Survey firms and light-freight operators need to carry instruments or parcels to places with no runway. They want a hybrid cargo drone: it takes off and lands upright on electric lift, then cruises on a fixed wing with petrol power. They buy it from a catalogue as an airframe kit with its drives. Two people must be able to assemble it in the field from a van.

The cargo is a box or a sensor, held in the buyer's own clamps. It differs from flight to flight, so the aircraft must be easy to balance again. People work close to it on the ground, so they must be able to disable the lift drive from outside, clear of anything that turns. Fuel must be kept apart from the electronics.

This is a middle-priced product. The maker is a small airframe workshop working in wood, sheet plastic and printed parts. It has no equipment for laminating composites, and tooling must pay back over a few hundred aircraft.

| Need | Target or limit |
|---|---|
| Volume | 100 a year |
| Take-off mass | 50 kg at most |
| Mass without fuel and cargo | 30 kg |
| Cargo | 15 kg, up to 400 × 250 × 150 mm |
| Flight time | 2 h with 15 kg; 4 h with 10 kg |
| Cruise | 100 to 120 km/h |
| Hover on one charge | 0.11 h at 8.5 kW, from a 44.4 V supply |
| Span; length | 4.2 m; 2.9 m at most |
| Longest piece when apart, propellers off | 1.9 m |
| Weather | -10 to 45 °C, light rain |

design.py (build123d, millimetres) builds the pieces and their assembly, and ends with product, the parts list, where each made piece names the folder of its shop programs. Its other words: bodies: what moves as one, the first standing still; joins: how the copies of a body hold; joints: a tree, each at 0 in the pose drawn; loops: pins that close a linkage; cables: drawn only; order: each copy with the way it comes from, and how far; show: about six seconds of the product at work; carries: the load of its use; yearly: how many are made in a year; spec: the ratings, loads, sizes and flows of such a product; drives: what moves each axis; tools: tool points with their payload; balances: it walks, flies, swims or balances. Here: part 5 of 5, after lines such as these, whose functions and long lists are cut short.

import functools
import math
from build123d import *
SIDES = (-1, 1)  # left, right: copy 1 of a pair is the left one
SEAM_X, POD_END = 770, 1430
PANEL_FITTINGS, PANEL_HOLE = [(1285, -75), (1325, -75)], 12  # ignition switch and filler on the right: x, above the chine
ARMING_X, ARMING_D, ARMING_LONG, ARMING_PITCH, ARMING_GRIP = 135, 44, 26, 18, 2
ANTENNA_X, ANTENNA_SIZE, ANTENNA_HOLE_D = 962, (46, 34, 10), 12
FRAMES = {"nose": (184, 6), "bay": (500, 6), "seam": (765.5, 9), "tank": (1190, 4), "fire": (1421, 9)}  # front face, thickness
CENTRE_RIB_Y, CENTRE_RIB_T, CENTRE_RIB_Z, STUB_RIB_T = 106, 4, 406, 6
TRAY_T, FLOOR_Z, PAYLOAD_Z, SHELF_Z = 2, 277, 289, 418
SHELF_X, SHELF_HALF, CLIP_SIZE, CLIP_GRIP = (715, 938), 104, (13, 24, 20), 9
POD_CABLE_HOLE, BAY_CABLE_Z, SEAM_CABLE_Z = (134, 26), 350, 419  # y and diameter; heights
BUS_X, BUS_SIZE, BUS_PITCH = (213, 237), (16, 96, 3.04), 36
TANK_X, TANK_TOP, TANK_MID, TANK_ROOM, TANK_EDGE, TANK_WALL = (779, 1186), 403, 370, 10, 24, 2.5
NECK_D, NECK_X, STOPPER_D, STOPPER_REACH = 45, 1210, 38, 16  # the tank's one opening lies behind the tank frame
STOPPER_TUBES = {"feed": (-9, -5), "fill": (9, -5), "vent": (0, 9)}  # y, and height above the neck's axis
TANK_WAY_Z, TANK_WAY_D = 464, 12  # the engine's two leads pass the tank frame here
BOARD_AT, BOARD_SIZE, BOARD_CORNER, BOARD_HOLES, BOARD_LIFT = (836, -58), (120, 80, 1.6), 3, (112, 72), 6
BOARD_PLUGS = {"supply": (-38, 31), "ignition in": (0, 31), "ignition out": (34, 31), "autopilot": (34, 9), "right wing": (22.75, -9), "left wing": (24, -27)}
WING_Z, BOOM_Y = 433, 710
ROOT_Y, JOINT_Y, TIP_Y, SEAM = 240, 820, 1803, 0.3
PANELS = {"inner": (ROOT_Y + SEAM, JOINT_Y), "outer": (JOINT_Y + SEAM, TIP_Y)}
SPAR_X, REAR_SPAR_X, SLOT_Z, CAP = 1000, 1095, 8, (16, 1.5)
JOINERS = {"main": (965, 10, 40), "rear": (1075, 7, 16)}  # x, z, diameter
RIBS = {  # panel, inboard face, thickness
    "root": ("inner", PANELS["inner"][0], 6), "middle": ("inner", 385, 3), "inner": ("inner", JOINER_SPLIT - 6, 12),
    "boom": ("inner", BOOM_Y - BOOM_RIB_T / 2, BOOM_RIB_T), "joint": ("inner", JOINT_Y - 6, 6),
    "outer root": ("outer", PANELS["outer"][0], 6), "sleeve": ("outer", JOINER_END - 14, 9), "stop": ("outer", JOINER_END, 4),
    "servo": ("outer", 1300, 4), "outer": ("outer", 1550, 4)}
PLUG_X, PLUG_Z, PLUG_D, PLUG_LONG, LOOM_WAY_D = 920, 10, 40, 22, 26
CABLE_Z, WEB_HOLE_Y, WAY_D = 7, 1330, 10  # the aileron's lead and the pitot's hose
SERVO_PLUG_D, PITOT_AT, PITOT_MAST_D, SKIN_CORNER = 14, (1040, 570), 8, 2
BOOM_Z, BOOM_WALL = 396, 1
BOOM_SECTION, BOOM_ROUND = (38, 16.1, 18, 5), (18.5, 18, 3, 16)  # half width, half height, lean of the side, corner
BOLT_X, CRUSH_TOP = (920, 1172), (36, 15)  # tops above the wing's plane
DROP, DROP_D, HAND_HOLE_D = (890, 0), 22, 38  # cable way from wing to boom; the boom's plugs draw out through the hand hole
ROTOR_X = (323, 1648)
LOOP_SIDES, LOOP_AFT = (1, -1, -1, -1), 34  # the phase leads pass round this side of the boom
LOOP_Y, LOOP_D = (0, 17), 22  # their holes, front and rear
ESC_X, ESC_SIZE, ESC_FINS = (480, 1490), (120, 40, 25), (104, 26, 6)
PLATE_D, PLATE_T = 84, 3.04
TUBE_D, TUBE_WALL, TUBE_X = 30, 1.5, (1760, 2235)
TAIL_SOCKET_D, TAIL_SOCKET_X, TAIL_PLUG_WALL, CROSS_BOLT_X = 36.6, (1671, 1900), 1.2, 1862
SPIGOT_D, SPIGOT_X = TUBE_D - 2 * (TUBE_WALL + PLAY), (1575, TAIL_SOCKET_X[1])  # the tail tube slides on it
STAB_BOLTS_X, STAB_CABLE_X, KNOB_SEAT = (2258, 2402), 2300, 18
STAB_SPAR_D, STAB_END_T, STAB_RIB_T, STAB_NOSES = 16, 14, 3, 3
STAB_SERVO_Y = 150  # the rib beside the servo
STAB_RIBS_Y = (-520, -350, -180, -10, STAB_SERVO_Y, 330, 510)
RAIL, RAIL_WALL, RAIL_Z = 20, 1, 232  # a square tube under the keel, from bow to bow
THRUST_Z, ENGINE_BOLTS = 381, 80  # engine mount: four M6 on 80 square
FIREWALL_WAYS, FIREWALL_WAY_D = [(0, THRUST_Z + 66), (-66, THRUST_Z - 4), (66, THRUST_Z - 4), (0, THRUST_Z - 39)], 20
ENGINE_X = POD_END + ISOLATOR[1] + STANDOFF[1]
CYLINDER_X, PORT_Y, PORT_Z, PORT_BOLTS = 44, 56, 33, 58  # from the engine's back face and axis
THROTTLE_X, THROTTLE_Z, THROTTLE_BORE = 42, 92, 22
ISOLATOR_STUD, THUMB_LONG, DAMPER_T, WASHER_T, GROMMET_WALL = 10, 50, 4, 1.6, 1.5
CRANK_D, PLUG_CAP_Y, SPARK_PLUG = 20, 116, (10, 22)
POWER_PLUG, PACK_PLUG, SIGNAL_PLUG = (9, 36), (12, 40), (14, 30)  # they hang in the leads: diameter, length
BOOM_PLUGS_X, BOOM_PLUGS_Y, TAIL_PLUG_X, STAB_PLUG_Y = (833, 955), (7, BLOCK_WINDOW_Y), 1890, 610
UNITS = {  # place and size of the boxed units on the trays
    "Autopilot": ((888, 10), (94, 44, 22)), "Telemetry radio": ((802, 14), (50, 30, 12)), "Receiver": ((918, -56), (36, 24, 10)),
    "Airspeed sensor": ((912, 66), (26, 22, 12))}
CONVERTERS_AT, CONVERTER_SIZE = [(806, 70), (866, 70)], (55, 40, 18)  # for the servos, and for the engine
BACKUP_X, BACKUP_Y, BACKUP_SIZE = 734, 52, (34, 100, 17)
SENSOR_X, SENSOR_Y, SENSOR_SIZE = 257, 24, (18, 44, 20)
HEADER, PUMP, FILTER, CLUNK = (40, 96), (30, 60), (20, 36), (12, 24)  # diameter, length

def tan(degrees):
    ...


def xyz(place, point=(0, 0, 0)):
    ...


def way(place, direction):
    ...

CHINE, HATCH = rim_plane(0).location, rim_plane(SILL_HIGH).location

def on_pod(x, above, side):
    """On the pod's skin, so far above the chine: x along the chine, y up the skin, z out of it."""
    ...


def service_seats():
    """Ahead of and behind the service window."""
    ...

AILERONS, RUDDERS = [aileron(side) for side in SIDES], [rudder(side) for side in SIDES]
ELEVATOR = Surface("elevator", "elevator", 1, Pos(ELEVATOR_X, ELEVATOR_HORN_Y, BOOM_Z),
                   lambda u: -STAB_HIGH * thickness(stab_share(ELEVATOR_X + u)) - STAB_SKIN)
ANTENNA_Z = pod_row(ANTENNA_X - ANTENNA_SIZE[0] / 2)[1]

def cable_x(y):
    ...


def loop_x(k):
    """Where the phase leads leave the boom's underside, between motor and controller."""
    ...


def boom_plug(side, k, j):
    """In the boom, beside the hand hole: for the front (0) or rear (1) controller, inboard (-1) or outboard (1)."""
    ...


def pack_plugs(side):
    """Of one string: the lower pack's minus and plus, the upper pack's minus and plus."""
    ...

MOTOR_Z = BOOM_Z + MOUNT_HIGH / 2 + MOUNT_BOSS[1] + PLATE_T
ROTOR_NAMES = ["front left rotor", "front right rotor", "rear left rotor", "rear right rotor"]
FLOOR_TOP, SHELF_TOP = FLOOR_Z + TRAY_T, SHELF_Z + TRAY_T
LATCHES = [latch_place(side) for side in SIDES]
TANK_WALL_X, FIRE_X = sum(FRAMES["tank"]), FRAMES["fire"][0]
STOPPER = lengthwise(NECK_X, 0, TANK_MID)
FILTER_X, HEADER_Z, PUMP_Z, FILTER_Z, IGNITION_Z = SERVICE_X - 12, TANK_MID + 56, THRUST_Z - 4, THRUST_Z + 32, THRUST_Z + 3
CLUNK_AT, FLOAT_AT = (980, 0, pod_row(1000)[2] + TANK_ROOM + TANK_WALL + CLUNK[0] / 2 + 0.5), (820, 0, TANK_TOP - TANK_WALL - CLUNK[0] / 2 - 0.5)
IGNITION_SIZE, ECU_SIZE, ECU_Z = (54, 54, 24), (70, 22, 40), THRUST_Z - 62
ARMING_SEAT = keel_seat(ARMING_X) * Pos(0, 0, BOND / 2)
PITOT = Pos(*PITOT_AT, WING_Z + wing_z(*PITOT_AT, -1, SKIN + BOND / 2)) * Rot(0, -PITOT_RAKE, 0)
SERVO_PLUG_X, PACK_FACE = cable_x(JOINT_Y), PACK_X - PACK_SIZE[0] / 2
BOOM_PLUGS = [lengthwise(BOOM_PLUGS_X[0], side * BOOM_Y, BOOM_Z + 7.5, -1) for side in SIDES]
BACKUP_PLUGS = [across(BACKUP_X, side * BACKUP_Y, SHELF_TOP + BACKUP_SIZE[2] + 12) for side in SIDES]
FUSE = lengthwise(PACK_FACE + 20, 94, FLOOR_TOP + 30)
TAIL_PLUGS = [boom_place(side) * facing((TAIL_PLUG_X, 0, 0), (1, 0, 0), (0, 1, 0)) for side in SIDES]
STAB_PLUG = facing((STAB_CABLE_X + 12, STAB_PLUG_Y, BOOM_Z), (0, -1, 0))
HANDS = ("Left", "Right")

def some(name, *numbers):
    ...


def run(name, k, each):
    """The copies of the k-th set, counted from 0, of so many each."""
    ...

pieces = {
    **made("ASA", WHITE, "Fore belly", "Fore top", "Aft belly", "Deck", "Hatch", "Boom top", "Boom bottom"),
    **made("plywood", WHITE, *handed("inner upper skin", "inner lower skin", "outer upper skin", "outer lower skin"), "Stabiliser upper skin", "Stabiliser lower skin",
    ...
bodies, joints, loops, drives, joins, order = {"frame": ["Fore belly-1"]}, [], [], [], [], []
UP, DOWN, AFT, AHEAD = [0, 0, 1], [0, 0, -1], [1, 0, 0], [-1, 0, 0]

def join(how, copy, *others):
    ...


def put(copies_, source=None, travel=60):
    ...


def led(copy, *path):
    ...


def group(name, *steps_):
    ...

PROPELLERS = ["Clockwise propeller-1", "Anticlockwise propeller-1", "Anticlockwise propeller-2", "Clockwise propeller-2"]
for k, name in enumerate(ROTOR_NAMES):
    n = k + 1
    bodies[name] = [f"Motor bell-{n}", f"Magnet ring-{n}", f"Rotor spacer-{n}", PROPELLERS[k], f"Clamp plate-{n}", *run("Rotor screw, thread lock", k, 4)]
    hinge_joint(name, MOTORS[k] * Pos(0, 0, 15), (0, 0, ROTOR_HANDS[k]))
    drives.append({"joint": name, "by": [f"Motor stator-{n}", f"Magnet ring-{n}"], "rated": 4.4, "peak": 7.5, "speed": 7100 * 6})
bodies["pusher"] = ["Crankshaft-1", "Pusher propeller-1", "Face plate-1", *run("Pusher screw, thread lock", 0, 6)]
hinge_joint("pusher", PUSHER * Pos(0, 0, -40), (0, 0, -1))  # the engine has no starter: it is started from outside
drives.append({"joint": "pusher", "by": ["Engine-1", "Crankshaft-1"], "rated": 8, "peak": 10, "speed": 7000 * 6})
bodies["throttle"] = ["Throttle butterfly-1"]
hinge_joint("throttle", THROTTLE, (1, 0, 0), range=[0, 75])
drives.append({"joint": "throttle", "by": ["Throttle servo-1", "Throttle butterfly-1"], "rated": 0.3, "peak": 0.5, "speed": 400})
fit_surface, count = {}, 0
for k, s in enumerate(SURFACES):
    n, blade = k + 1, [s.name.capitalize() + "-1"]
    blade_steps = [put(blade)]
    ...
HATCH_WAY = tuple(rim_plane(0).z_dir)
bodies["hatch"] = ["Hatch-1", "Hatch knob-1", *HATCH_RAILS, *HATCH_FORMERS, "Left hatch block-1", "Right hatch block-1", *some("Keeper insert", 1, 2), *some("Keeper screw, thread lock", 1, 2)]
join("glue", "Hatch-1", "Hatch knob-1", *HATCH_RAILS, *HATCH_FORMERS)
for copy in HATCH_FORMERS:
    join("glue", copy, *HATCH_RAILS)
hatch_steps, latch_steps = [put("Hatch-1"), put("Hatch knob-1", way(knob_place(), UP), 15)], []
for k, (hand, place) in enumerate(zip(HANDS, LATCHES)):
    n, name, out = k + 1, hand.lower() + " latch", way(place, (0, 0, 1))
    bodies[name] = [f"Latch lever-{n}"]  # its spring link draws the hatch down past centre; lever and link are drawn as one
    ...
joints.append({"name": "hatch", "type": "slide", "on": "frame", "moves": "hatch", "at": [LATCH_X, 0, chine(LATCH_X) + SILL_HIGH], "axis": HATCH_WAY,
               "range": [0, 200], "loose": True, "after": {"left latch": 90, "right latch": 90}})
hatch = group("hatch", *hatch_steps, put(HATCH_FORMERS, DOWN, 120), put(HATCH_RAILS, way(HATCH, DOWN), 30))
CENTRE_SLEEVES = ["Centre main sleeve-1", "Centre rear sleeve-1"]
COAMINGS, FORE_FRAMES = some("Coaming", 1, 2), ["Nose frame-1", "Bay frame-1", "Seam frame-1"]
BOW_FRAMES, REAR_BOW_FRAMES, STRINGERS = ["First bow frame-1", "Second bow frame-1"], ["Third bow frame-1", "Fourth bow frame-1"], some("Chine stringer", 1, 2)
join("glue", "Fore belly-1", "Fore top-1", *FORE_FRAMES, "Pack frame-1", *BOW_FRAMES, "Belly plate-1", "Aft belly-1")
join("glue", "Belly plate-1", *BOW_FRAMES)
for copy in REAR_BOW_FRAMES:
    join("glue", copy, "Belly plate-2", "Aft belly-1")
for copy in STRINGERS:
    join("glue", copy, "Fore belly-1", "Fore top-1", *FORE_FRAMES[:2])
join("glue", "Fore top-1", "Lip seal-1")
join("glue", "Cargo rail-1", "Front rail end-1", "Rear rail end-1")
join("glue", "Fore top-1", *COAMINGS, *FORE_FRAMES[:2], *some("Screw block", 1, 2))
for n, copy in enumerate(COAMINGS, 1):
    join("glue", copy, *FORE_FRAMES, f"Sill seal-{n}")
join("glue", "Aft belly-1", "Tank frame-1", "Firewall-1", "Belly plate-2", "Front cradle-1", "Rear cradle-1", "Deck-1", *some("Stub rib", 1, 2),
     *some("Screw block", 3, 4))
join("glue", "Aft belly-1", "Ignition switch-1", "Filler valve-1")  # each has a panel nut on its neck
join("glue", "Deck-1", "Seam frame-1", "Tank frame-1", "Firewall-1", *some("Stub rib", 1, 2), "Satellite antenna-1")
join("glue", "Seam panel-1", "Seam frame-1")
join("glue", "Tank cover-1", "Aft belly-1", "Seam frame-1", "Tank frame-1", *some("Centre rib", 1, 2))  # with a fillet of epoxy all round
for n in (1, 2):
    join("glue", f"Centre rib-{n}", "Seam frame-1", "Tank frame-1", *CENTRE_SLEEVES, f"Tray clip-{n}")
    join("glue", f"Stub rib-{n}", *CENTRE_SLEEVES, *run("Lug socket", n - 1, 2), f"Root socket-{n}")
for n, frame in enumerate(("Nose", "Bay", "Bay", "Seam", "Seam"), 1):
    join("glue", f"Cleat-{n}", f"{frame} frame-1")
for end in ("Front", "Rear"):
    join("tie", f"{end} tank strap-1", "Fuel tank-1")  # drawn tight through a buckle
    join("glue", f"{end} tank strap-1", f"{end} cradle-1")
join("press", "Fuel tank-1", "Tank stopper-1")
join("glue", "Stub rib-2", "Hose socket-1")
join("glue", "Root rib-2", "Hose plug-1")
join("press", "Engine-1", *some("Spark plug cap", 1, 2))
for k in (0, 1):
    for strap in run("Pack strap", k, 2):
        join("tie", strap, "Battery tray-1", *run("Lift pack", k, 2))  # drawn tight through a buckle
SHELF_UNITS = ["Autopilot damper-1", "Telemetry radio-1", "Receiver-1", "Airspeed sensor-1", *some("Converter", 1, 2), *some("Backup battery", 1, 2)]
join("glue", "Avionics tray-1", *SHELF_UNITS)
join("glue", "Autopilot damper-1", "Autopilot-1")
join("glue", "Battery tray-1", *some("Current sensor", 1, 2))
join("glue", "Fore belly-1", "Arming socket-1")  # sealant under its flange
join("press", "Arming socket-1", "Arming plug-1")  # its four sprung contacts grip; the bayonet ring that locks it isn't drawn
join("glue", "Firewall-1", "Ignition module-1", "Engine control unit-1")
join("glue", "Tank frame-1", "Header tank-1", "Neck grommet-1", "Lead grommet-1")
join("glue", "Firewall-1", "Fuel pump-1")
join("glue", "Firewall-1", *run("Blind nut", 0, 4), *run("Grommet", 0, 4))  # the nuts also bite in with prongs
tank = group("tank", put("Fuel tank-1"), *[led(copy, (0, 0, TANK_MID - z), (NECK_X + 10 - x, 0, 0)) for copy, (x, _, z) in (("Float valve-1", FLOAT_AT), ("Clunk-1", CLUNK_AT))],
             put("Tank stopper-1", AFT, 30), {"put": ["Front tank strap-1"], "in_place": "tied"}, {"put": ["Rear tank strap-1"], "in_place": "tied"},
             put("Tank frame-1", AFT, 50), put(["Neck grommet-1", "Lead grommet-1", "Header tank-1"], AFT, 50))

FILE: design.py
firewall = group("firewall", put("Firewall-1"), put(some("Blind nut", 1, 2, 3, 4), AHEAD, 20), put(["Fuel pump-1", "Engine control unit-1"], AHEAD, 20))
battery_tray = group("battery tray", put("Battery tray-1"), put(["Cleat-6", *some("Busbar", 1, 2), *some("Current sensor", 1, 2)], UP, 30),
                     put(run("Terminal screw", 0, 6), DOWN, 30), put(run("Terminal nut", 0, 6), UP, 30), put("Busbar cover-1", UP, 40), put(some("Tray screw", 11, 12, 13, 14), DOWN, 20))
fore_frames = group("fore frames", put(FORE_FRAMES[:2]), *[put(copy, [0, side, 0], 30) for copy, side in zip(STRINGERS, SIDES)])
rail = group("cargo rail", put("Cargo rail-1"), put("Front rail end-1", AHEAD, 40), put("Rear rail end-1", AFT, 40))
avionics = group("avionics", put("Avionics tray-1"), put(run("Board screw", 0, 4), DOWN, 30), put(run("Board spacer", 0, 4), UP, 30), put("Power board-1", UP, 30),
                 put(run("Board nut", 0, 4), UP, 30), put(SHELF_UNITS, UP, 40), put("Autopilot-1", UP, 40))
fore_top = group("fore top", put("Fore top-1"), put("Lip seal-1", way(HATCH, DOWN), 160), put(COAMINGS, way(HATCH, DOWN), 60),
                 *[put(f"Screw block-{n}", way(place, DOWN), 30) for n, place in enumerate(LATCHES, 1)])
pod_steps = [
    put("Fore belly-1"), put(["Arming socket-1", "Arming plug-1"], way(ARMING_SEAT, UP), 40), put("Arming nut-1", way(ARMING_SEAT, DOWN), 40),
    put(["Belly plate-1", "Seam frame-1"], UP, 300), put(["Pack frame-1", *BOW_FRAMES], UP, 300), put(fore_frames, UP, 300),
    put(fore_top, HATCH_WAY, 120), put("Aft belly-1", AFT, 50),
    put(["Seam panel-1", "Belly plate-2", "Front cradle-1", "Rear cradle-1", *some("Screw block", 3, 4)], UP, 260), put(REAR_BOW_FRAMES, UP, 260), put(firewall, UP, 220),
    *[put(name, way(on_pod(*at, 1), (0, 0, 1)), 40) for name, at in zip(("Ignition switch-1", "Filler valve-1"), PANEL_FITTINGS)],
    put(tank, UP, 280), put("Tank cover-1", UP, 120), put(some("Centre rib", 1, 2), UP, 120), put(some("Tray clip", 1, 2), UP, 120), put(some("Stub rib", 1, 2), UP, 80),
    put(CENTRE_SLEEVES, [0, 1, 0], 500), put(run("Lug socket", 0, 4), UP, 80),
    *[led(copy, (0, -side * 10, 0), (0, 0, 100)) for copy, side in (("Root socket-1", -1), ("Root socket-2", 1), ("Hose socket-1", 1))],
    put("Deck-1", UP, 120), put("Satellite antenna-1", UP, 30),
    put("Front bow-1", DOWN, 40), put("Rear bow-1", DOWN, 40), put(run("Bow washer", 0, 8), DOWN, 20), put(run("Bow screw, nylon patch", 0, 8), DOWN, 40),
    put(rail, DOWN, 40), put(run("Rail washer", 0, 4), DOWN, 20), put(run("Rail screw, nylon patch", 0, 4), DOWN, 40),
    put("Fuel filter-1", DOWN, 180), put("Service cover-1", DOWN, 60), *[put(run("Service screw", k, 2), way(seat, (0, 0, 1)), 20) for k, seat in enumerate(service_seats())],
    put(run("Cleat", 0, 4), UP, 300), put("Payload tray-1", UP, 300), put(battery_tray, UP, 300), put(run("Tray screw", 0, 8), UP, 300), put("Cleat-5", UP, 150),
    led(avionics, (-CLIP_GRIP - 1, 0, 0), (0, 0, 3), (-185, 0, 0), (0, 0, 150)), put(some("Tray screw", 9, 10), UP, 120),
    put([*run("Grommet", 0, 4), "Ignition module-1"], AFT, 30), put(run("Isolator", 0, 4), AFT, 30), put(run("Standoff", 0, 4), AFT, 30),
    put(["Engine-1", "Crankshaft-1", "Throttle servo-1", "Throttle butterfly-1"], AFT, 40), put(run("Engine screw, thread lock", 0, 4), AFT, 200),
    *[put(f"Spark plug cap-{n}", [0, side, 0], 30) for n, side in enumerate(SIDES, 1)]]
for k in (0, 1):
    n = k + 1
    join("weld", f"Silencer can-{n}", *run("Silencer end", k, 2), f"Silencer stack-{n}", f"Silencer neck-{n}")  # TIG
    join("weld", f"Silencer flange-{n}", f"Silencer neck-{n}")
    ends = run("Silencer end", k, 2)
    silencer = group(f"silencer {n}", put(f"Silencer can-{n}"), put(f"Silencer stack-{n}", UP, 30), put(f"Silencer neck-{n}", DOWN, 30),
                     put(ends[0], AHEAD, 20), put(ends[1], AFT, 20), put(f"Silencer flange-{n}", DOWN, 20))
    pod_steps += [put(f"Exhaust gasket-{n}", UP, 120), put(silencer, UP, 120), put(run("Silencer screw, thread lock", k, 2), UP, 180)]

# Wing panels, booms and fins, left and right
wing_steps, boom_steps, fins = [put(["Centre main joiner-1", "Centre rear joiner-1"], [0, 1, 0], 800)], [], []
for k, (side, hand) in enumerate(zip(SIDES, HANDS)):
    n, out, inward = k + 1, [0, side, 0], [0, -side, 0]
    skins = {panel: [f"{hand} {panel} {face} skin-1" for face in ("lower", "upper")] for panel in PANELS}
    ribs = {panel: [f"{name.capitalize()} rib-{n}" for name in RIBS if RIBS[name][0] == panel] for panel in PANELS}
    noses = {"inner": [f"{hand} inner nose-1"], "outer": [f"{hand} middle nose-1", f"{hand} outer nose-1"]}
    boom_rib, joint_rib, joint_web = *ribs["inner"][-2:], f"Joint spar web-{n}"
    frames, covering = {}, {}
    for panel in PANELS:
        web, caps, inner_panel = f"{panel.title()} spar web-{n}", run(f"{panel.title()} spar cap", k, 2), panel == "inner"
        sleeves = [f"{panel.title()} {name} sleeve-{n}" for name in JOINERS]
        join("glue", web, *[rib for rib in ribs[panel] if rib != joint_rib], *caps)
        join("glue", *skins[panel])
        for copy, cap in zip(skins[panel], caps):
            join("glue", copy, cap, *ribs[panel], *noses[panel])
            join("glue", cap, *ribs[panel], *[joint_web] * inner_panel)
        for copy in sleeves:
            join("glue", copy, *ribs[panel][:5 if inner_panel else 2])
        frames[panel] = [put(web), put([rib for rib in ribs[panel] if rib != joint_rib], DOWN, 70), *[put(joint_web, out, 30), put(joint_rib, DOWN, 70)] * inner_panel,
                         put(caps[0], DOWN, 30), put(caps[1], UP, 30), put(sleeves, inward, 620)]
        covering[panel] = [put(skins[panel][0], DOWN, 60), *[put(nose, UP, 60) for nose in noses[panel]], put(skins[panel][1], UP, 60)]
    join("glue", joint_web, boom_rib, joint_rib)
    crush = [f"Front crush sleeve-{n}", f"Rear crush sleeve-{n}"]
    join("glue", f"Rear spar web-{n}", *ribs["inner"][:-1], *skins["inner"])
    join("glue", f"Root rib-{n}", *run("Wing lug", k, 2), f"Root plug-{n}")
    join("glue", f"Joint rib-{n}", f"Lug socket-{4 + n}", f"Panel socket-{n}")
    join("glue", f"Boom rib-{n}", *crush)
    join("glue", f"Outer root rib-{n}", f"Wing lug-{4 + n}", f"Panel plug-{n}")
    join("glue", f"Aileron spar-{n}", *skins["outer"], f"Servo rib-{n}", f"Outer rib-{n}")
    join("glue", f"{hand} winglet-1", *skins["outer"])
    join("glue", f"Servo frame-{n}", skins["outer"][0])
    inner = group(f"{hand.lower()} inner panel", *frames["inner"], put(f"Rear spar web-{n}", UP, 60),
                  *[led(copy, (0, side * 56, 0), (0, 0, 80)) for copy in (*run("Wing lug", k, 2), f"Root plug-{n}", *["Hose plug-1"] * (side > 0))],
                  put(f"Lug socket-{4 + n}", DOWN, 60), led(f"Panel socket-{n}", (0, -side * 12, 0), (0, 0, 60)), put(crush, UP, 80),
                  *covering["inner"], *[put("Pitot tube-1", way(PITOT, DOWN), 20)] * (side > 0))
    outer = group(f"{hand.lower()} outer panel", *frames["outer"], put(f"Aileron spar-{n}", AFT, 120),
                  *[led(copy, (0, side * 56, 0), (0, 0, 80)) for copy in (f"Wing lug-{4 + n}", f"Panel plug-{n}")],
                  *covering["outer"], put(f"{hand} winglet-1", out, 40), *fit_surface[AILERONS[k].name])
    shells, beams, blocks, bushes = [f"Boom bottom-{n}", f"Boom top-{n}"], run("Boom tube", k, 2), run("Boom block", k, 2), run("Boom bush", k, 2)
    mounts, lid_blocks = some("Motor mount", n, n + 2), run("Screw block", k + 2, 2) + run("Screw block", k + 4, 2)
    controllers = {m: group(f"controller {m + 1}", put(f"Controller lid-{m + 1}"), put(f"Speed controller-{m + 1}", UP, 20),
                            put(run("Controller screw, nylon patch", m, 4), DOWN, 20)) for m in (k, k + 2)}
    holders = [f"Spigot block-{n}", mounts[1], f"Tail socket-{n}"]
    join("glue", shells[0], shells[1], *beams, *blocks, *mounts, *lid_blocks, f"Tail socket-{n}", *run("Phase grommet", k, 2))
    join("glue", shells[1], *beams, *blocks, *mounts, f"Tail socket-{n}", f"Saddle-{n}")
    join("glue", f"Tail spigot-{n}", *holders)
    for copy, block_ in zip(bushes, blocks):
        join("glue", copy, block_)
    for copy in beams:
        join("glue", copy, *blocks, mounts[0], *holders)
    spigot = group(f"{hand.lower()} spigot", put(f"Tail spigot-{n}"), put(holders[2], AFT, 240), put(holders[1], AHEAD, 110), put(holders[0], AHEAD, 30))
    boom = group(f"{hand.lower()} boom", put(shells[0]), put(beams, UP, 40), put([*blocks, mounts[0], *lid_blocks], UP, 60), put(spigot, UP, 60),
                 put(run("Boom power plug", k, 4), UP, 40), put(f"Signal plug-{n}", UP, 40), put(shells[1], UP, 40), put([*bushes, *run("Phase grommet", k, 2)], DOWN, 50),
                 put([f"Saddle-{n}", *some("Motor plate", n, n + 2)], UP, 30),
                 *[step for m in (k, k + 2) for step in (
                     put([f"{name}-{m + 1}" for name in ("Motor base", "Motor stator", "Motor bell", "Magnet ring")] + run("Motor bearing", m, 2), UP, 30),
                     put(run("Motor screw, nylon patch", m, 4), DOWN, 70), put(controllers[m], DOWN, 40), put(run("Lid screw", m, 4), DOWN, 20))])
    wing_steps += [put(inner, out, 320), put(run("Wing washer", k, 2), UP, 20), put(run("Wing screw, nylon patch", k, 2), UP, 50),
                   put([f"Outer main joiner-{n}", f"Outer rear joiner-{n}"], out, 320),
                   put(outer, out, 260), put(f"Wing washer-{4 + n}", DOWN, 20), put(f"Wing screw, nylon patch-{4 + n}", DOWN, 50)]
    boom_steps += [put(boom, DOWN, 150), put([f"Front boom bolt-{n}", f"Rear boom bolt-{n}"], UP, 130), put(run("Boom nut", k, 2), DOWN, 30)]
    join("glue", f"{hand} fin root-1", f"{hand} fin-1", f"Tail tube-{n}")
    join("glue", f"{hand} fin-1", f"Servo frame-{3 + n}")
    fins.append(group(f"{hand.lower()} fin", put(f"{hand} fin root-1"), put(f"Tail tube-{n}", AHEAD, 170), put(f"{hand} fin-1", UP, 30), *fit_surface[RUDDERS[k].name]))
join("glue", "Pitot tube-1", "Right inner lower skin-1")

# Stabiliser
STAB_RIBS, STAB_ENDS = run("Stabiliser rib", 0, len(STAB_RIBS_Y)), some("Stabiliser end", 1, 2)
STAB_SKINS = ["Stabiliser lower skin-1", "Stabiliser upper skin-1"]
for copy in ("Stabiliser spar-1", "Elevator spar-1", *STAB_SKINS):
    join("glue", copy, *STAB_RIBS, *STAB_ENDS)
for copy in run("Stabiliser nose", 0, STAB_NOSES):
    join("glue", copy, *STAB_SKINS)
join("glue", "Elevator spar-1", *STAB_SKINS)
join("glue", "Servo frame-3", STAB_RIBS[STAB_RIBS_Y.index(STAB_SERVO_Y)], STAB_SKINS[0])
for k in (0, 1):
    join("press", STAB_ENDS[k], *run("Stabiliser insert", k, 2))  # knurled, and melted in
stabiliser = group("stabiliser", put("Stabiliser spar-1"), *[put(copy, [0, 1, 0], 1250) for copy in STAB_RIBS],
                   *[step for k, side in enumerate(SIDES) for step in (put(STAB_ENDS[k], [0, side, 0], 30), put(run("Stabiliser insert", k, 2), [0, side, 0], 20))],
                   put("Elevator spar-1", AFT, 30), put("Signal plug-5", UP, 30), put(STAB_SKINS[1], UP, 30),
                   *[put(copy, DOWN, 30) for copy in run("Stabiliser nose", 0, STAB_NOSES)], put(STAB_SKINS[0], DOWN, 30), *fit_surface["elevator"])
tail = group("tail", put(stabiliser), *[step for k, side in enumerate(SIDES) for step in (put(fins[k], [0, side, 0], 40), put(run("Thumb screw", k, 2), [0, side, 0], 70))])

# Cables and hoses, with their plugs, are laid before each shell is closed; the steps name only the plugs
order += [*pod_steps, *wing_steps, *boom_steps, put(some("Signal plug", 3, 4), AFT, 50), put(tail, AFT, 220),
          put(some("Cross washer", 1, 2), UP, 20), put(some("Cross bolt", 1, 2), UP, 60),
          put(some("Cross washer", 3, 4), DOWN, 20), put(some("Cross nut", 1, 2), DOWN, 20),
          put(run("Rotor spacer", 0, 4), UP, 50), put(PROPELLERS, UP, 30), put(run("Clamp plate", 0, 4), UP, 20), put(run("Rotor screw, thread lock", 0, 16), UP, 60),
          put("Pusher propeller-1", AFT, 50), put("Face plate-1", AFT, 20), put(run("Pusher screw, thread lock", 0, 6), AFT, 60),
          *[put(f"Lift pack-{n}", UP, 300) for n in (1, 2, 3, 4)], *[{"put": [f"Pack strap-{n}"], "in_place": "tied"} for n in (1, 2, 3, 4)],
          put([*run("Pack plug", 0, 8), "Converter fuse-1", *some("Backup plug", 1, 2)], UP, 200),
          put(some("Sill seal", 1, 2), HATCH_WAY, 120), put(hatch, HATCH_WAY, 200), *latch_steps]

# Supply rails, drivers and the cables that reach them. Only the phase leads and spark plug leads can be seen
#   44.4 V, 190 A in hover and 360 A peak: two strings of two lift packs. Each string (95 A, 180 A peak) has 6 AWG leads, 200 A plugs,
#       a fused 300 A sensor, and one 200 A pole of the arming plug between its two packs; the strings first meet on the covered busbars.
#       The arming plug is the lift motors' stop: it is under the nose, and goes in last and comes out first.
#       A pair of 8 AWG (48 A, 90 A peak) runs through the root plug to each 200 A speed controller; three 10 AWG phase leads to its motor.
#   8.2 V, twice: two converters on a 10 A fuse from the busbars. Each falls back on its own backup battery, which also feeds it while disarmed.
#       Four hours' cruise take 45 W, a seventh of the lift packs; the backups alone last 40 minutes.
#   8.2 V for the servos, 2.5 A in cruise and 14 A peak: the first converter to the power board, where each servo (2.5 A peak) has its own
#       fuse and its own pair of 3 A contacts in the wing looms, beside the servos' and controllers' signals from the autopilot.
#       Each loom parts at the root plug: aileron servo, two speed controllers, rudder servo and, on the right, elevator servo.
#       It parts again wherever the airframe does: at the outer panel, the boom, the tail tube and the stabiliser.
#   5 V, 2 A, made on the board: autopilot, and through its ports receiver, telemetry radio, satellite antenna, airspeed sensor and current sensors.
#   8.2 V for the engine, 3 A: the second converter, the board's fuse and cut-off transistor, the ignition switch (the engine's stop), ignition module
#       and engine control unit, which drives fuel pump, injector and throttle servo and reads the Hall and temperature sensors.
# Petrol: clunk, stopper, header tank, pump, filter, injector. The tank breathes through the float valve at its top, and out under the engine.
# A lead of several cores (servo, signal, ignition) and the pitot's twin hose are each drawn as one cable
# Ring lugs at the busbars, hose clips, cable ties, and the plugs at servos, controllers and boxed units aren't drawn
# The leads have a hand's length of slack at each plug, and are drawn taut
cables = []
RED, DARK, LOOM, HOSE = "#b3261e rubber", "black rubber", "dark grey rubber", "#d9c23c rubber"
STRING_D, POWER_D, PHASE_D, LEAD_D, LOOM_D, HOSE_D = 8.3, 6.3, 5, 2.5, 5, 5


def cable(d, finish, *corners):
    """Straight from corner to corner, with a bend of three diameters' radius at each. At None a plug parts it."""
    if None in corners:
        cable(d, finish, *corners[:corners.index(None)])
        return cable(d, finish, *corners[corners.index(None) + 1:])
    points = [Vector(p) for p in corners]
    through = [(points[0], points[1] - points[0])]
    for before, corner, after in zip(points, points[1:], points[2:]):
        a, b = (corner - before).normalized(), (after - corner).normalized()
        reach = max(3.2 * d * tan(a.get_angle(b) / 2), d / 2)
        through += [(corner - a * reach, a), (corner + b * reach, b)]
    through.append((points[-1], points[-1] - points[-2]))
    cables.append({"d": d, "finish": finish, "through": [["frame", [round(v, 2) for v in p], [round(v, 4) for v in along.normalized()]] for p, along in through]})


def plugged(place, plug, shift=(0, 0, 0), lead_in=10):
    """Into a plug and out of its socket."""
    reach = [plug[1] / 2] + [plug[1] / 2 + lead_in] * bool(lead_in)
    before, after = ([tuple(Vector(xyz(place, (0, 0, end * z))) + shift) for z in reach] for end in SIDES)
    return [*before[::-1], None, *after]


def jumper(d, finish, start, end, z):
    cable(d, finish, start, (*start[:2], z), (*end[:2], z), end)


def unit_top(name, dx=0, dy=0):
    (x, y), size = UNITS[name]
    return (x + dx, y + dy, SHELF_TOP + size[2] + DAMPER_T * (name == "Autopilot"))


def converter_top(k, dx, dy):
    return (CONVERTERS_AT[k][0] + dx, CONVERTERS_AT[k][1] + dy, SHELF_TOP + CONVERTER_SIZE[2])


def board_plug(name, dx=0):
    x, y = BOARD_PLUGS[name]
    return (BOARD_AT[0] + x + dx, BOARD_AT[1] + y, SHELF_TOP + BOARD_LIFT + BOARD_SIZE[2])


def servo_lead(surface):
    """The last stretch of a lead, into the foot of its servo."""
    return [xyz(surface.in_bay(-22, y, 0)) for y in (72, 45)]


TERMINAL_Z = FLOOR_Z + 16
PLUG_AXIS, ROOT_IN, ROOT_OUT = WING_Z + PLUG_Z, ROOT_Y - PLUG_LONG, ROOT_Y + SEAM + PLUG_LONG
LOW_RUN, HIGH_RUN, ESC_Z, SIGNAL_Z = BOOM_Z - 5, BOOM_Z + 7.5, BOOM_Z - 0.5, WING_Z + 36

for side in SIDES:
    def pod(x, y, z):
        return (x, side * y, z)

    def boom(x, y, z):
        return (x, side * (BOOM_Y + y), z)

    def along_nose(dx, dz):
        """From the root plug through the inner panel's ribs."""
        return [pod(PLUG_X + 1.5 * dx, ROOT_OUT, PLUG_AXIS + 1.5 * dz), pod(PLUG_X + 1.5 * dx, ROOT_OUT + 30, PLUG_AXIS + 1.5 * dz),
                *[pod(cable_x(0) + dx, y, PLUG_AXIS + dz) for y in (RIBS["middle"][1] - 12, sum(RIBS["inner"][1:]) + 12)]]

    def to_drop(dx, dz, x, y):
        return [*along_nose(dx, dz), boom(DROP[0] + x, -50, PLUG_AXIS + dz), boom(DROP[0] + x, y, PLUG_AXIS + dz)]

    minus, low_link, high_link, plus = (plugged(place, PACK_PLUG, lead_in=0) for place in pack_plugs(side))
    top = high_link[0][2]
    cable(STRING_D, DARK, (PACK_FACE, *minus[0][1:]), *minus, pod(BUS_X[0], 4.3, minus[0][2]), pod(BUS_X[0], 4.3, TERMINAL_Z))
    cable(STRING_D, RED, (PACK_FACE, plus[0][1], top), (*plus[0][:2], top), *plus, (*plus[0][:2], FLOOR_TOP + SENSOR_SIZE[2]))
    cable(STRING_D, RED, pod(SENSOR_X - SENSOR_SIZE[0] / 2, 12, FLOOR_TOP + 9), pod(BUS_X[1], 4.3, FLOOR_TOP + 9))
    for link, colour, j in ((low_link, RED, 1), (high_link, DARK, -1)):
        pin = ARMING_SEAT * Pos(side * ARMING_PITCH / 2, j * ARMING_PITCH / 2, -ARMING_LONG)
        cable(STRING_D, colour, (PACK_FACE, *link[0][1:]), *link, (FRAMES["nose"][0] + 26, *link[0][1:]), xyz(pin, (0, 0, pin.position.Z - link[0][2])), xyz(pin))
    for bus_x, colour, j in zip(BUS_X, (DARK, RED), SIDES[::-1]):
        for k, end in enumerate(SIDES):
            dz, dy = 3.4 * end, 3.4 * j
            y = POD_CABLE_HOLE[0] + dy
            cable(POWER_D, colour, pod(bus_x, BUS_PITCH - dz, TERMINAL_Z), pod(bus_x, BUS_PITCH - dz, FLOOR_TOP + 40 + dz), pod(bus_x, y - 20, FLOOR_TOP + 40 + dz),
                  pod(FRAMES["bay"][0] - 30, y, BAY_CABLE_Z + dz), pod(FRAMES["bay"][0] + 40, y, BAY_CABLE_Z + dz), pod(SEAM_X - 40, y, SEAM_CABLE_Z + dz),
                  pod(SEAM_X + 30, y, SEAM_CABLE_Z + dz), pod(PLUG_X - 1.5 * dy, y, PLUG_AXIS + 1.5 * dz), pod(PLUG_X - 1.5 * dy, ROOT_IN, PLUG_AXIS + 1.5 * dz))
            x, y, face = (-4, 0)[k], j * BOOM_PLUGS_Y[k], ESC_X[k] - end * ESC_SIZE[0] / 2
            cable(POWER_D, colour, *to_drop(-dy, dz, x, j * (3.3, 0.5)[k]), boom(DROP[0] + x, y, LOW_RUN), *plugged(boom_plug(side, k, j), POWER_PLUG), boom(face, y, LOW_RUN))

    for k, end in enumerate(SIDES):
        round_side, face, y = LOOP_SIDES[2 * k + (side > 0)] * side, ESC_X[k] + end * ESC_SIZE[0] / 2, side * LOOP_Y[k]
        for wire in (-1, 0, 1):
            x = loop_x(k) + wire * (PHASE_D + 0.2)
            rim = math.sqrt((PLATE_D / 2 + 1.5) ** 2 - (x - ROTOR_X[k]) ** 2)
            z, under, beside = ESC_Z + end * wire * (PHASE_D + 0.2), BOOM_Z - 38, round_side * (BOOM_SECTION[0] + 4)
            cable(PHASE_D, DARK, boom(face, y, z), boom(x, y, z), boom(x, y, under), boom(x, beside, under),
                  boom(x, round_side * max(rim + 20, abs(beside)), MOTOR_Z + 3), boom(x, round_side * rim, MOTOR_Z + 3))

    loom = plugged(BOOM_PLUGS[side > 0], SIGNAL_PLUG, lead_in=0)
    cable(LOOM_D, LOOM, *to_drop(-8.5, 0, -8, 0), boom(DROP[0] - 8, 0, HIGH_RUN), loom[0])
    cable(LEAD_D, LOOM, loom[-1], boom(ESC_X[0] + ESC_SIZE[0] / 2 + 30, 0, ESC_Z), boom(ESC_X[0] + ESC_SIZE[0] / 2, 0, ESC_Z))

    def aft_from_plug(j, dz):
        """Out of the boom's signal plug, round and through a window of each boom block."""
        turn = loom[-1][0] - 12
        return [boom(loom[-1][0], -j, HIGH_RUN + dz), boom(turn, -j, HIGH_RUN + dz), boom(turn, 15.5 * j, HIGH_RUN + dz), boom(BOLT_X[1] + 30, 15.5 * j, HIGH_RUN + dz)]

    cable(LEAD_D, LOOM, *aft_from_plug(-1, 0), boom(ESC_X[1] - ESC_SIZE[0] / 2, 0, ESC_Z))

    def to_tail(dz, y):
        """Over the rear controller, through spigot and tail tube, into the fin's root."""
        return [*aft_from_plug(1, dz), boom(ESC_X[1] - ESC_SIZE[0] / 2 - 20, y - 2, BOOM_Z + 9), boom(SPIGOT_X[0] + 10, y - 2, BOOM_Z + 9),
                boom(CROSS_BOLT_X - 20, 4.5, BOOM_Z + dz), *plugged(TAIL_PLUGS[side > 0], SIGNAL_PLUG, (0, side * 4.5, dz)),
                boom(TUBE_X[1] - 20, y - 2, BOOM_Z + 10), boom(STAB_CABLE_X - 10, y - 2, BOOM_Z + 10)]

    rudder_lead = servo_lead(RUDDERS[side > 0])
    cable(LEAD_D, LOOM, *to_tail(0, 0.5), *rudder_lead)
    if side > 0:
        way_in = STAB_CABLE_X + 12
        cable(LEAD_D, LOOM, *to_tail(-2.6, 3.5), boom(way_in, 4, BOOM_Z + 10), boom(way_in, -12, BOOM_Z), *plugged(STAB_PLUG, SIGNAL_PLUG), *servo_lead(ELEVATOR))

    socket_z, aileron_lead = WING_Z + CABLE_Z, servo_lead(AILERONS[side > 0])
    cable(LEAD_D, LOOM, *along_nose(0, 9.5), *[boom(DROP[0] + 6, y, PLUG_AXIS + 10) for y in (-40, 30)], pod(SERVO_PLUG_X, JOINT_Y - 40, socket_z),
          pod(SERVO_PLUG_X, JOINT_Y - PLUG_LONG, socket_z))
    cable(LEAD_D, LOOM, pod(SERVO_PLUG_X, JOINT_Y + SEAM + PLUG_LONG, socket_z), *[pod(cable_x(RIBS[rib][1]), RIBS[rib][1], socket_z) for rib in ("sleeve", "servo")],
          pod(cable_x(WEB_HOLE_Y), WEB_HOLE_Y, socket_z), pod(aileron_lead[0][0], WEB_HOLE_Y, socket_z), aileron_lead[1])
    plug = board_plug(("left wing", "right wing")[side > 0])
    cable(LOOM_D, LOOM, plug, (*plug[:2], WING_Z + 22), pod(PLUG_X - 26, CENTRE_RIB_Y - 20, WING_Z + 22), pod(PLUG_X - 26, CENTRE_RIB_Y + 40, WING_Z + 22),
          pod(PLUG_X, ROOT_IN - 34, PLUG_AXIS + 13), pod(PLUG_X, ROOT_IN, PLUG_AXIS + 13))

    cap = (ENGINE_X + CYLINDER_X - 24, PLUG_CAP_Y + 18, THRUST_Z)
    cable(5, "#9a9a9c rubber", pod(POD_END + 16, IGNITION_SIZE[0] / 2, THRUST_Z + 6), pod(POD_END + 16, 66, THRUST_Z + 2), pod(cap[0] - 18, *cap[1:]), pod(*cap))
    sensor_port = unit_top("Autopilot", -24, 8 + 8 * side)
    cable(LEAD_D, LOOM, pod(SENSOR_X, SENSOR_Y + SENSOR_SIZE[1] / 2, FLOOR_TOP + 10), pod(SENSOR_X, 100, FLOOR_TOP + 10),
          *[pod(FRAMES["bay"][0] + dx, POD_CABLE_HOLE[0] - 10, BAY_CABLE_Z) for dx in (-30, 30)], pod(BACKUP_X - 40, 120, SEAM_CABLE_Z), pod(BACKUP_X - 26, 90, SIGNAL_Z - 10),
          (BACKUP_X + 10, sensor_port[1], SIGNAL_Z - 10), (*sensor_port[:2], SIGNAL_Z - 10), sensor_port)

for bus_x, colour, j in zip(BUS_X, (DARK, RED), SIDES):
    dx, run_y, run_z = 1.3 * j, FUSE.position.Y + 3.5 * (j - 1), FUSE.position.Z
    inlet = converter_top(0, dx - 20, 14)
    cable(LEAD_D, colour, (bus_x, BUS_PITCH + 7.5, TERMINAL_Z), (bus_x, BUS_PITCH + 7.5, run_z), (bus_x, run_y, run_z),
          *(plugged(FUSE, POWER_PLUG) if j > 0 else [(FUSE.position.X + 28, run_y, run_z)]),
          *[(FRAMES["bay"][0] + u, POD_CABLE_HOLE[0] + dx, BAY_CABLE_Z + 10) for u in (-30, 30)], (BACKUP_X - 40, 126 + dx, SEAM_CABLE_Z + 10),
          (BACKUP_X + 10, inlet[1] + 10, SIGNAL_Z - 14 + dx), (*inlet[:2], SIGNAL_Z - 14 + dx), inlet)
    jumper(LEAD_D, colour, converter_top(0, 18, 14 + dx), converter_top(1, -18, 14 + dx), SIGNAL_Z - 18)
    jumper(3.5, colour, converter_top(0, 1.5 * dx - 14, -14), board_plug("supply", 1.5 * dx), SIGNAL_Z + 4)
    jumper(LEAD_D, colour, converter_top(1, dx - 22, -14), board_plug("ignition in", dx), SIGNAL_Z - 3)
    for k, place in enumerate(BACKUP_PLUGS):
        x, y, z = place.position + (dx, 0, 0)
        inlet = converter_top(k, dx, 0)
        cable(LEAD_D, colour, (x, y - 40, SHELF_TOP + BACKUP_SIZE[2]), (x, y - 40, z), *plugged(place, POWER_PLUG, (dx, 0, 0), 0), (x, y + 32 + dx, z),
              (SEAM_X + 10, inlet[1] + dx - 8 * k, z), (*inlet[:2], z), inlet)
jumper(LOOM_D, LOOM, board_plug("autopilot"), unit_top("Autopilot", -36, -10), SIGNAL_Z - 2)
jumper(LEAD_D, LOOM, unit_top("Telemetry radio", 10), unit_top("Autopilot", -38, 8), SIGNAL_Z - 10)
jumper(LEAD_D, LOOM, unit_top("Receiver"), unit_top("Autopilot", 24, -14), SIGNAL_Z - 10)
jumper(LEAD_D, LOOM, unit_top("Airspeed sensor", -6), unit_top("Autopilot", 24, 14), SIGNAL_Z - 10)
cable(LEAD_D, LOOM, (ANTENNA_X, 0, ANTENNA_Z - 10), (ANTENNA_X, 0, SIGNAL_Z + 4), (ANTENNA_X - 36, 0, SIGNAL_Z + 4), unit_top("Autopilot", 38, -10))
cable(4, "clear", xyz(PITOT, (0, 0, 8)), (*PITOT_AT, WING_Z + CABLE_Z), (PITOT_AT[0], ROOT_OUT, WING_Z + CABLE_Z), None, (PITOT_AT[0], ROOT_IN, WING_Z + CABLE_Z),
      (PITOT_AT[0], CENTRE_RIB_Y - 30, WING_Z + CABLE_Z), (SPAR_X, 60, SIGNAL_Z + 2), (*unit_top("Airspeed sensor", 6)[:2], SIGNAL_Z + 2), unit_top("Airspeed sensor", 6))

# Engine wiring and fuel hoses
(_, TOP_WAY), (_, SIDE_WAY_Z), (SIDE_WAY_Y, _), (_, LOW_WAY) = FIREWALL_WAYS
SWITCH, FILLER = (on_pod(*at, 1) for at in PANEL_FITTINGS)
ECU_FACE, INTAKE_X = FIRE_X - ECU_SIZE[2], ENGINE_X + THROTTLE_X - THROTTLE_BORE / 2 - 4
header_x, pump_x = TANK_WALL_X + HEADER[0] / 2 + 1, FIRE_X - PUMP[0] / 2 - 1
header_y, pump_y, filter_y = (long / 2 + 8 for _, long in (HEADER, PUMP, FILTER))


def through_tank_frame(y):
    return [(x, y, TANK_WAY_Z) for x in (TANK_WALL_X - 30, TANK_WALL_X + 30)]


def to_ignition(side):
    """Through a side way of the firewall, into the ignition module."""
    return [(x, side * (SIDE_WAY_Y + 3), SIDE_WAY_Z - 3) for x in (FIRE_X - 30, POD_END + 15)] + [(POD_END + 15, side * IGNITION_SIZE[0] / 2, SIDE_WAY_Z - 6)]


def stopper_tube(name, end):
    """Off a tube of the stopper, inside (-1) or outside (1) the tank."""
    return [xyz(STOPPER, (*STOPPER_TUBES[name], end * reach)) for reach in (STOPPER_REACH, STOPPER_REACH + 26)]


plug = board_plug("ignition out")
cable(3.5, RED, plug, (*plug[:2], SIGNAL_Z + 4), (SPAR_X, -30, SIGNAL_Z + 4), *through_tank_frame(1.6), xyz(SWITCH, (0, 2.5, -44)), xyz(SWITCH, (0, 2.5, -20)))
cable(3.5, RED, xyz(SWITCH, (0, -2.5, -20)), xyz(SWITCH, (0, -2.5, -44)), *to_ignition(1))
cable(4, LOOM, (ECU_FACE, -12, ECU_Z), (ECU_FACE - 26, -12, ECU_Z), (ECU_FACE - 26, -SIDE_WAY_Y, SIDE_WAY_Z - 14), *to_ignition(-1))
cable(LEAD_D, LOOM, unit_top("Autopilot", 10, -14), (*unit_top("Autopilot", 10, -14)[:2], SIGNAL_Z), (SPAR_X, -40, SIGNAL_Z), *through_tank_frame(-1.6),
      (ECU_FACE - 40, -26, ECU_Z), (ECU_FACE, -26, ECU_Z))
cable(3, RED, (ECU_FACE, -4, ECU_Z + 4), (ECU_FACE - 14, -4, ECU_Z + 4), (ECU_FACE - 14, -4, PUMP_Z), (pump_x - PUMP[0] / 2, -4, PUMP_Z))
cable(3, LOOM, (ECU_FACE, 8, ECU_Z), (ECU_FACE - 22, 8, ECU_Z), (ECU_FACE - 22, 8, TOP_WAY + 4), (POD_END + 8, 0, TOP_WAY + 4), (INTAKE_X - 34, 0, TOP_WAY + 6))
cable(4, LOOM, (ECU_FACE, 26, ECU_Z), (ECU_FACE - 28, 26, ECU_Z), (ECU_FACE - 28, 4, TOP_WAY - 1), (POD_END + 4, 4, TOP_WAY - 1), (POD_END + 24, 3, TOP_WAY - 9), (INTAKE_X, 2, TOP_WAY - 9))
for name, (x, y, z) in (("feed", CLUNK_AT), ("vent", FLOAT_AT)):
    cable(HOSE_D, HOSE, *stopper_tube(name, -1), (x + CLUNK[1] + 40, y, z + 2 * (name == "feed")), (x + CLUNK[1], y, z))
cable(HOSE_D, HOSE, *stopper_tube("feed", 1), (header_x + 36, -header_y - 20, HEADER_Z - 30), (header_x, -header_y - 20, HEADER_Z), (header_x, -header_y, HEADER_Z))
cable(HOSE_D, HOSE, (header_x, header_y, HEADER_Z), (header_x, header_y + 20, HEADER_Z), (pump_x, pump_y + 19, PUMP_Z), (pump_x, pump_y, PUMP_Z))
cable(HOSE_D, HOSE, (pump_x, -pump_y, PUMP_Z), (pump_x, -pump_y - 18, PUMP_Z), (FILTER_X, -pump_y - 18, FILTER_Z), (FILTER_X, -filter_y, FILTER_Z))
cable(HOSE_D, HOSE, (FILTER_X, filter_y, FILTER_Z), (FILTER_X, filter_y + 22, FILTER_Z), (FILTER_X + 36, filter_y + 10, FILTER_Z + 12), (FIRE_X - 34, -3, TOP_WAY - 4),
      (POD_END + 10, -3, TOP_WAY - 4), (POD_END + 34, -3, TOP_WAY - 18), (INTAKE_X, -3, TOP_WAY - 18))
cable(HOSE_D, HOSE, *stopper_tube("fill", 1), xyz(FILLER, (0, 0, -50)), xyz(FILLER, (0, 0, -20)))
vent_z = LOW_WAY - 4  # it ends under the engine, away from the silencers
cable(HOSE_D, HOSE, *stopper_tube("vent", 1), (NECK_X + 70, 0, TANK_TOP + 30), (FIRE_X - 90, 0, vent_z), (POD_END + 22, 0, vent_z), (POD_END + 22, 0, vent_z - 24))

product = {
    "name": "Hybrid VTOL fixed-wing cargo drone",
    "yearly": 100,
    "pieces": pieces, "bodies": bodies, "joins": joins, "joints": joints, "loops": loops, "drives": drives, "cables": cables, "order": order,
    "balances": True,  # it flies; on the ground it stands on its bows
    # The centre of gravity must stay within 30 of the rotors' middle. The rated cargo is clamped to the rail, and slid along it to balance.
    # The tray under the hatch lies 350 ahead of that: what it takes must be balanced from the rail, and its 150 N is its strength
    "tools": [{"on": "Cargo rail-1", "at": [sum(ROTOR_X) / 2, 0, RAIL_Z - RAIL / 2], "payload_kg": 15}],
    "carries": [{"on": ["Cargo rail-1"], "newtons": 150}, {"on": ["Payload tray-1"], "newtons": 150}],
    "show": [
        {"move": {"left aileron": 32, "right aileron": -20, "elevator": -25, "left rudder": -25, "right rudder": 25}, "seconds": 0.8},
        {"move": {"left aileron": -8, "right aileron": 20, "elevator": 25, "left rudder": 25, "right rudder": -25}, "seconds": 0.8},
        {"move": {"left aileron": 12, "right aileron": 0, "elevator": 0, "left rudder": 0, "right rudder": 0, **dict.fromkeys(ROTOR_NAMES, 1440)}, "seconds": 1.8, "steady": True},
        {"move": {**dict.fromkeys(ROTOR_NAMES, 2880), "pusher": 1080, "throttle": 75}, "seconds": 1.6, "steady": True},
        {"move": {"pusher": 2520, "elevator": -12}, "seconds": 1.2, "steady": True}],
    # Volts, watts and hours are those of hovering on the lift packs; cruise is on petrol
    "spec": {"grams": 30000, "size": [2500, 3800, None], "volts": 44.4, "watts": 8500, "run_hours": 0.11, "use": "outdoor", "celsius": [-10, 45],
             "flows": [{"of": "petrol", "bar": 3, "in": [pump_x, 4 - pump_y, PUMP_Z], "out": [FILTER_X, filter_y - 4, FILTER_Z], "bore": 2.5}]},
}
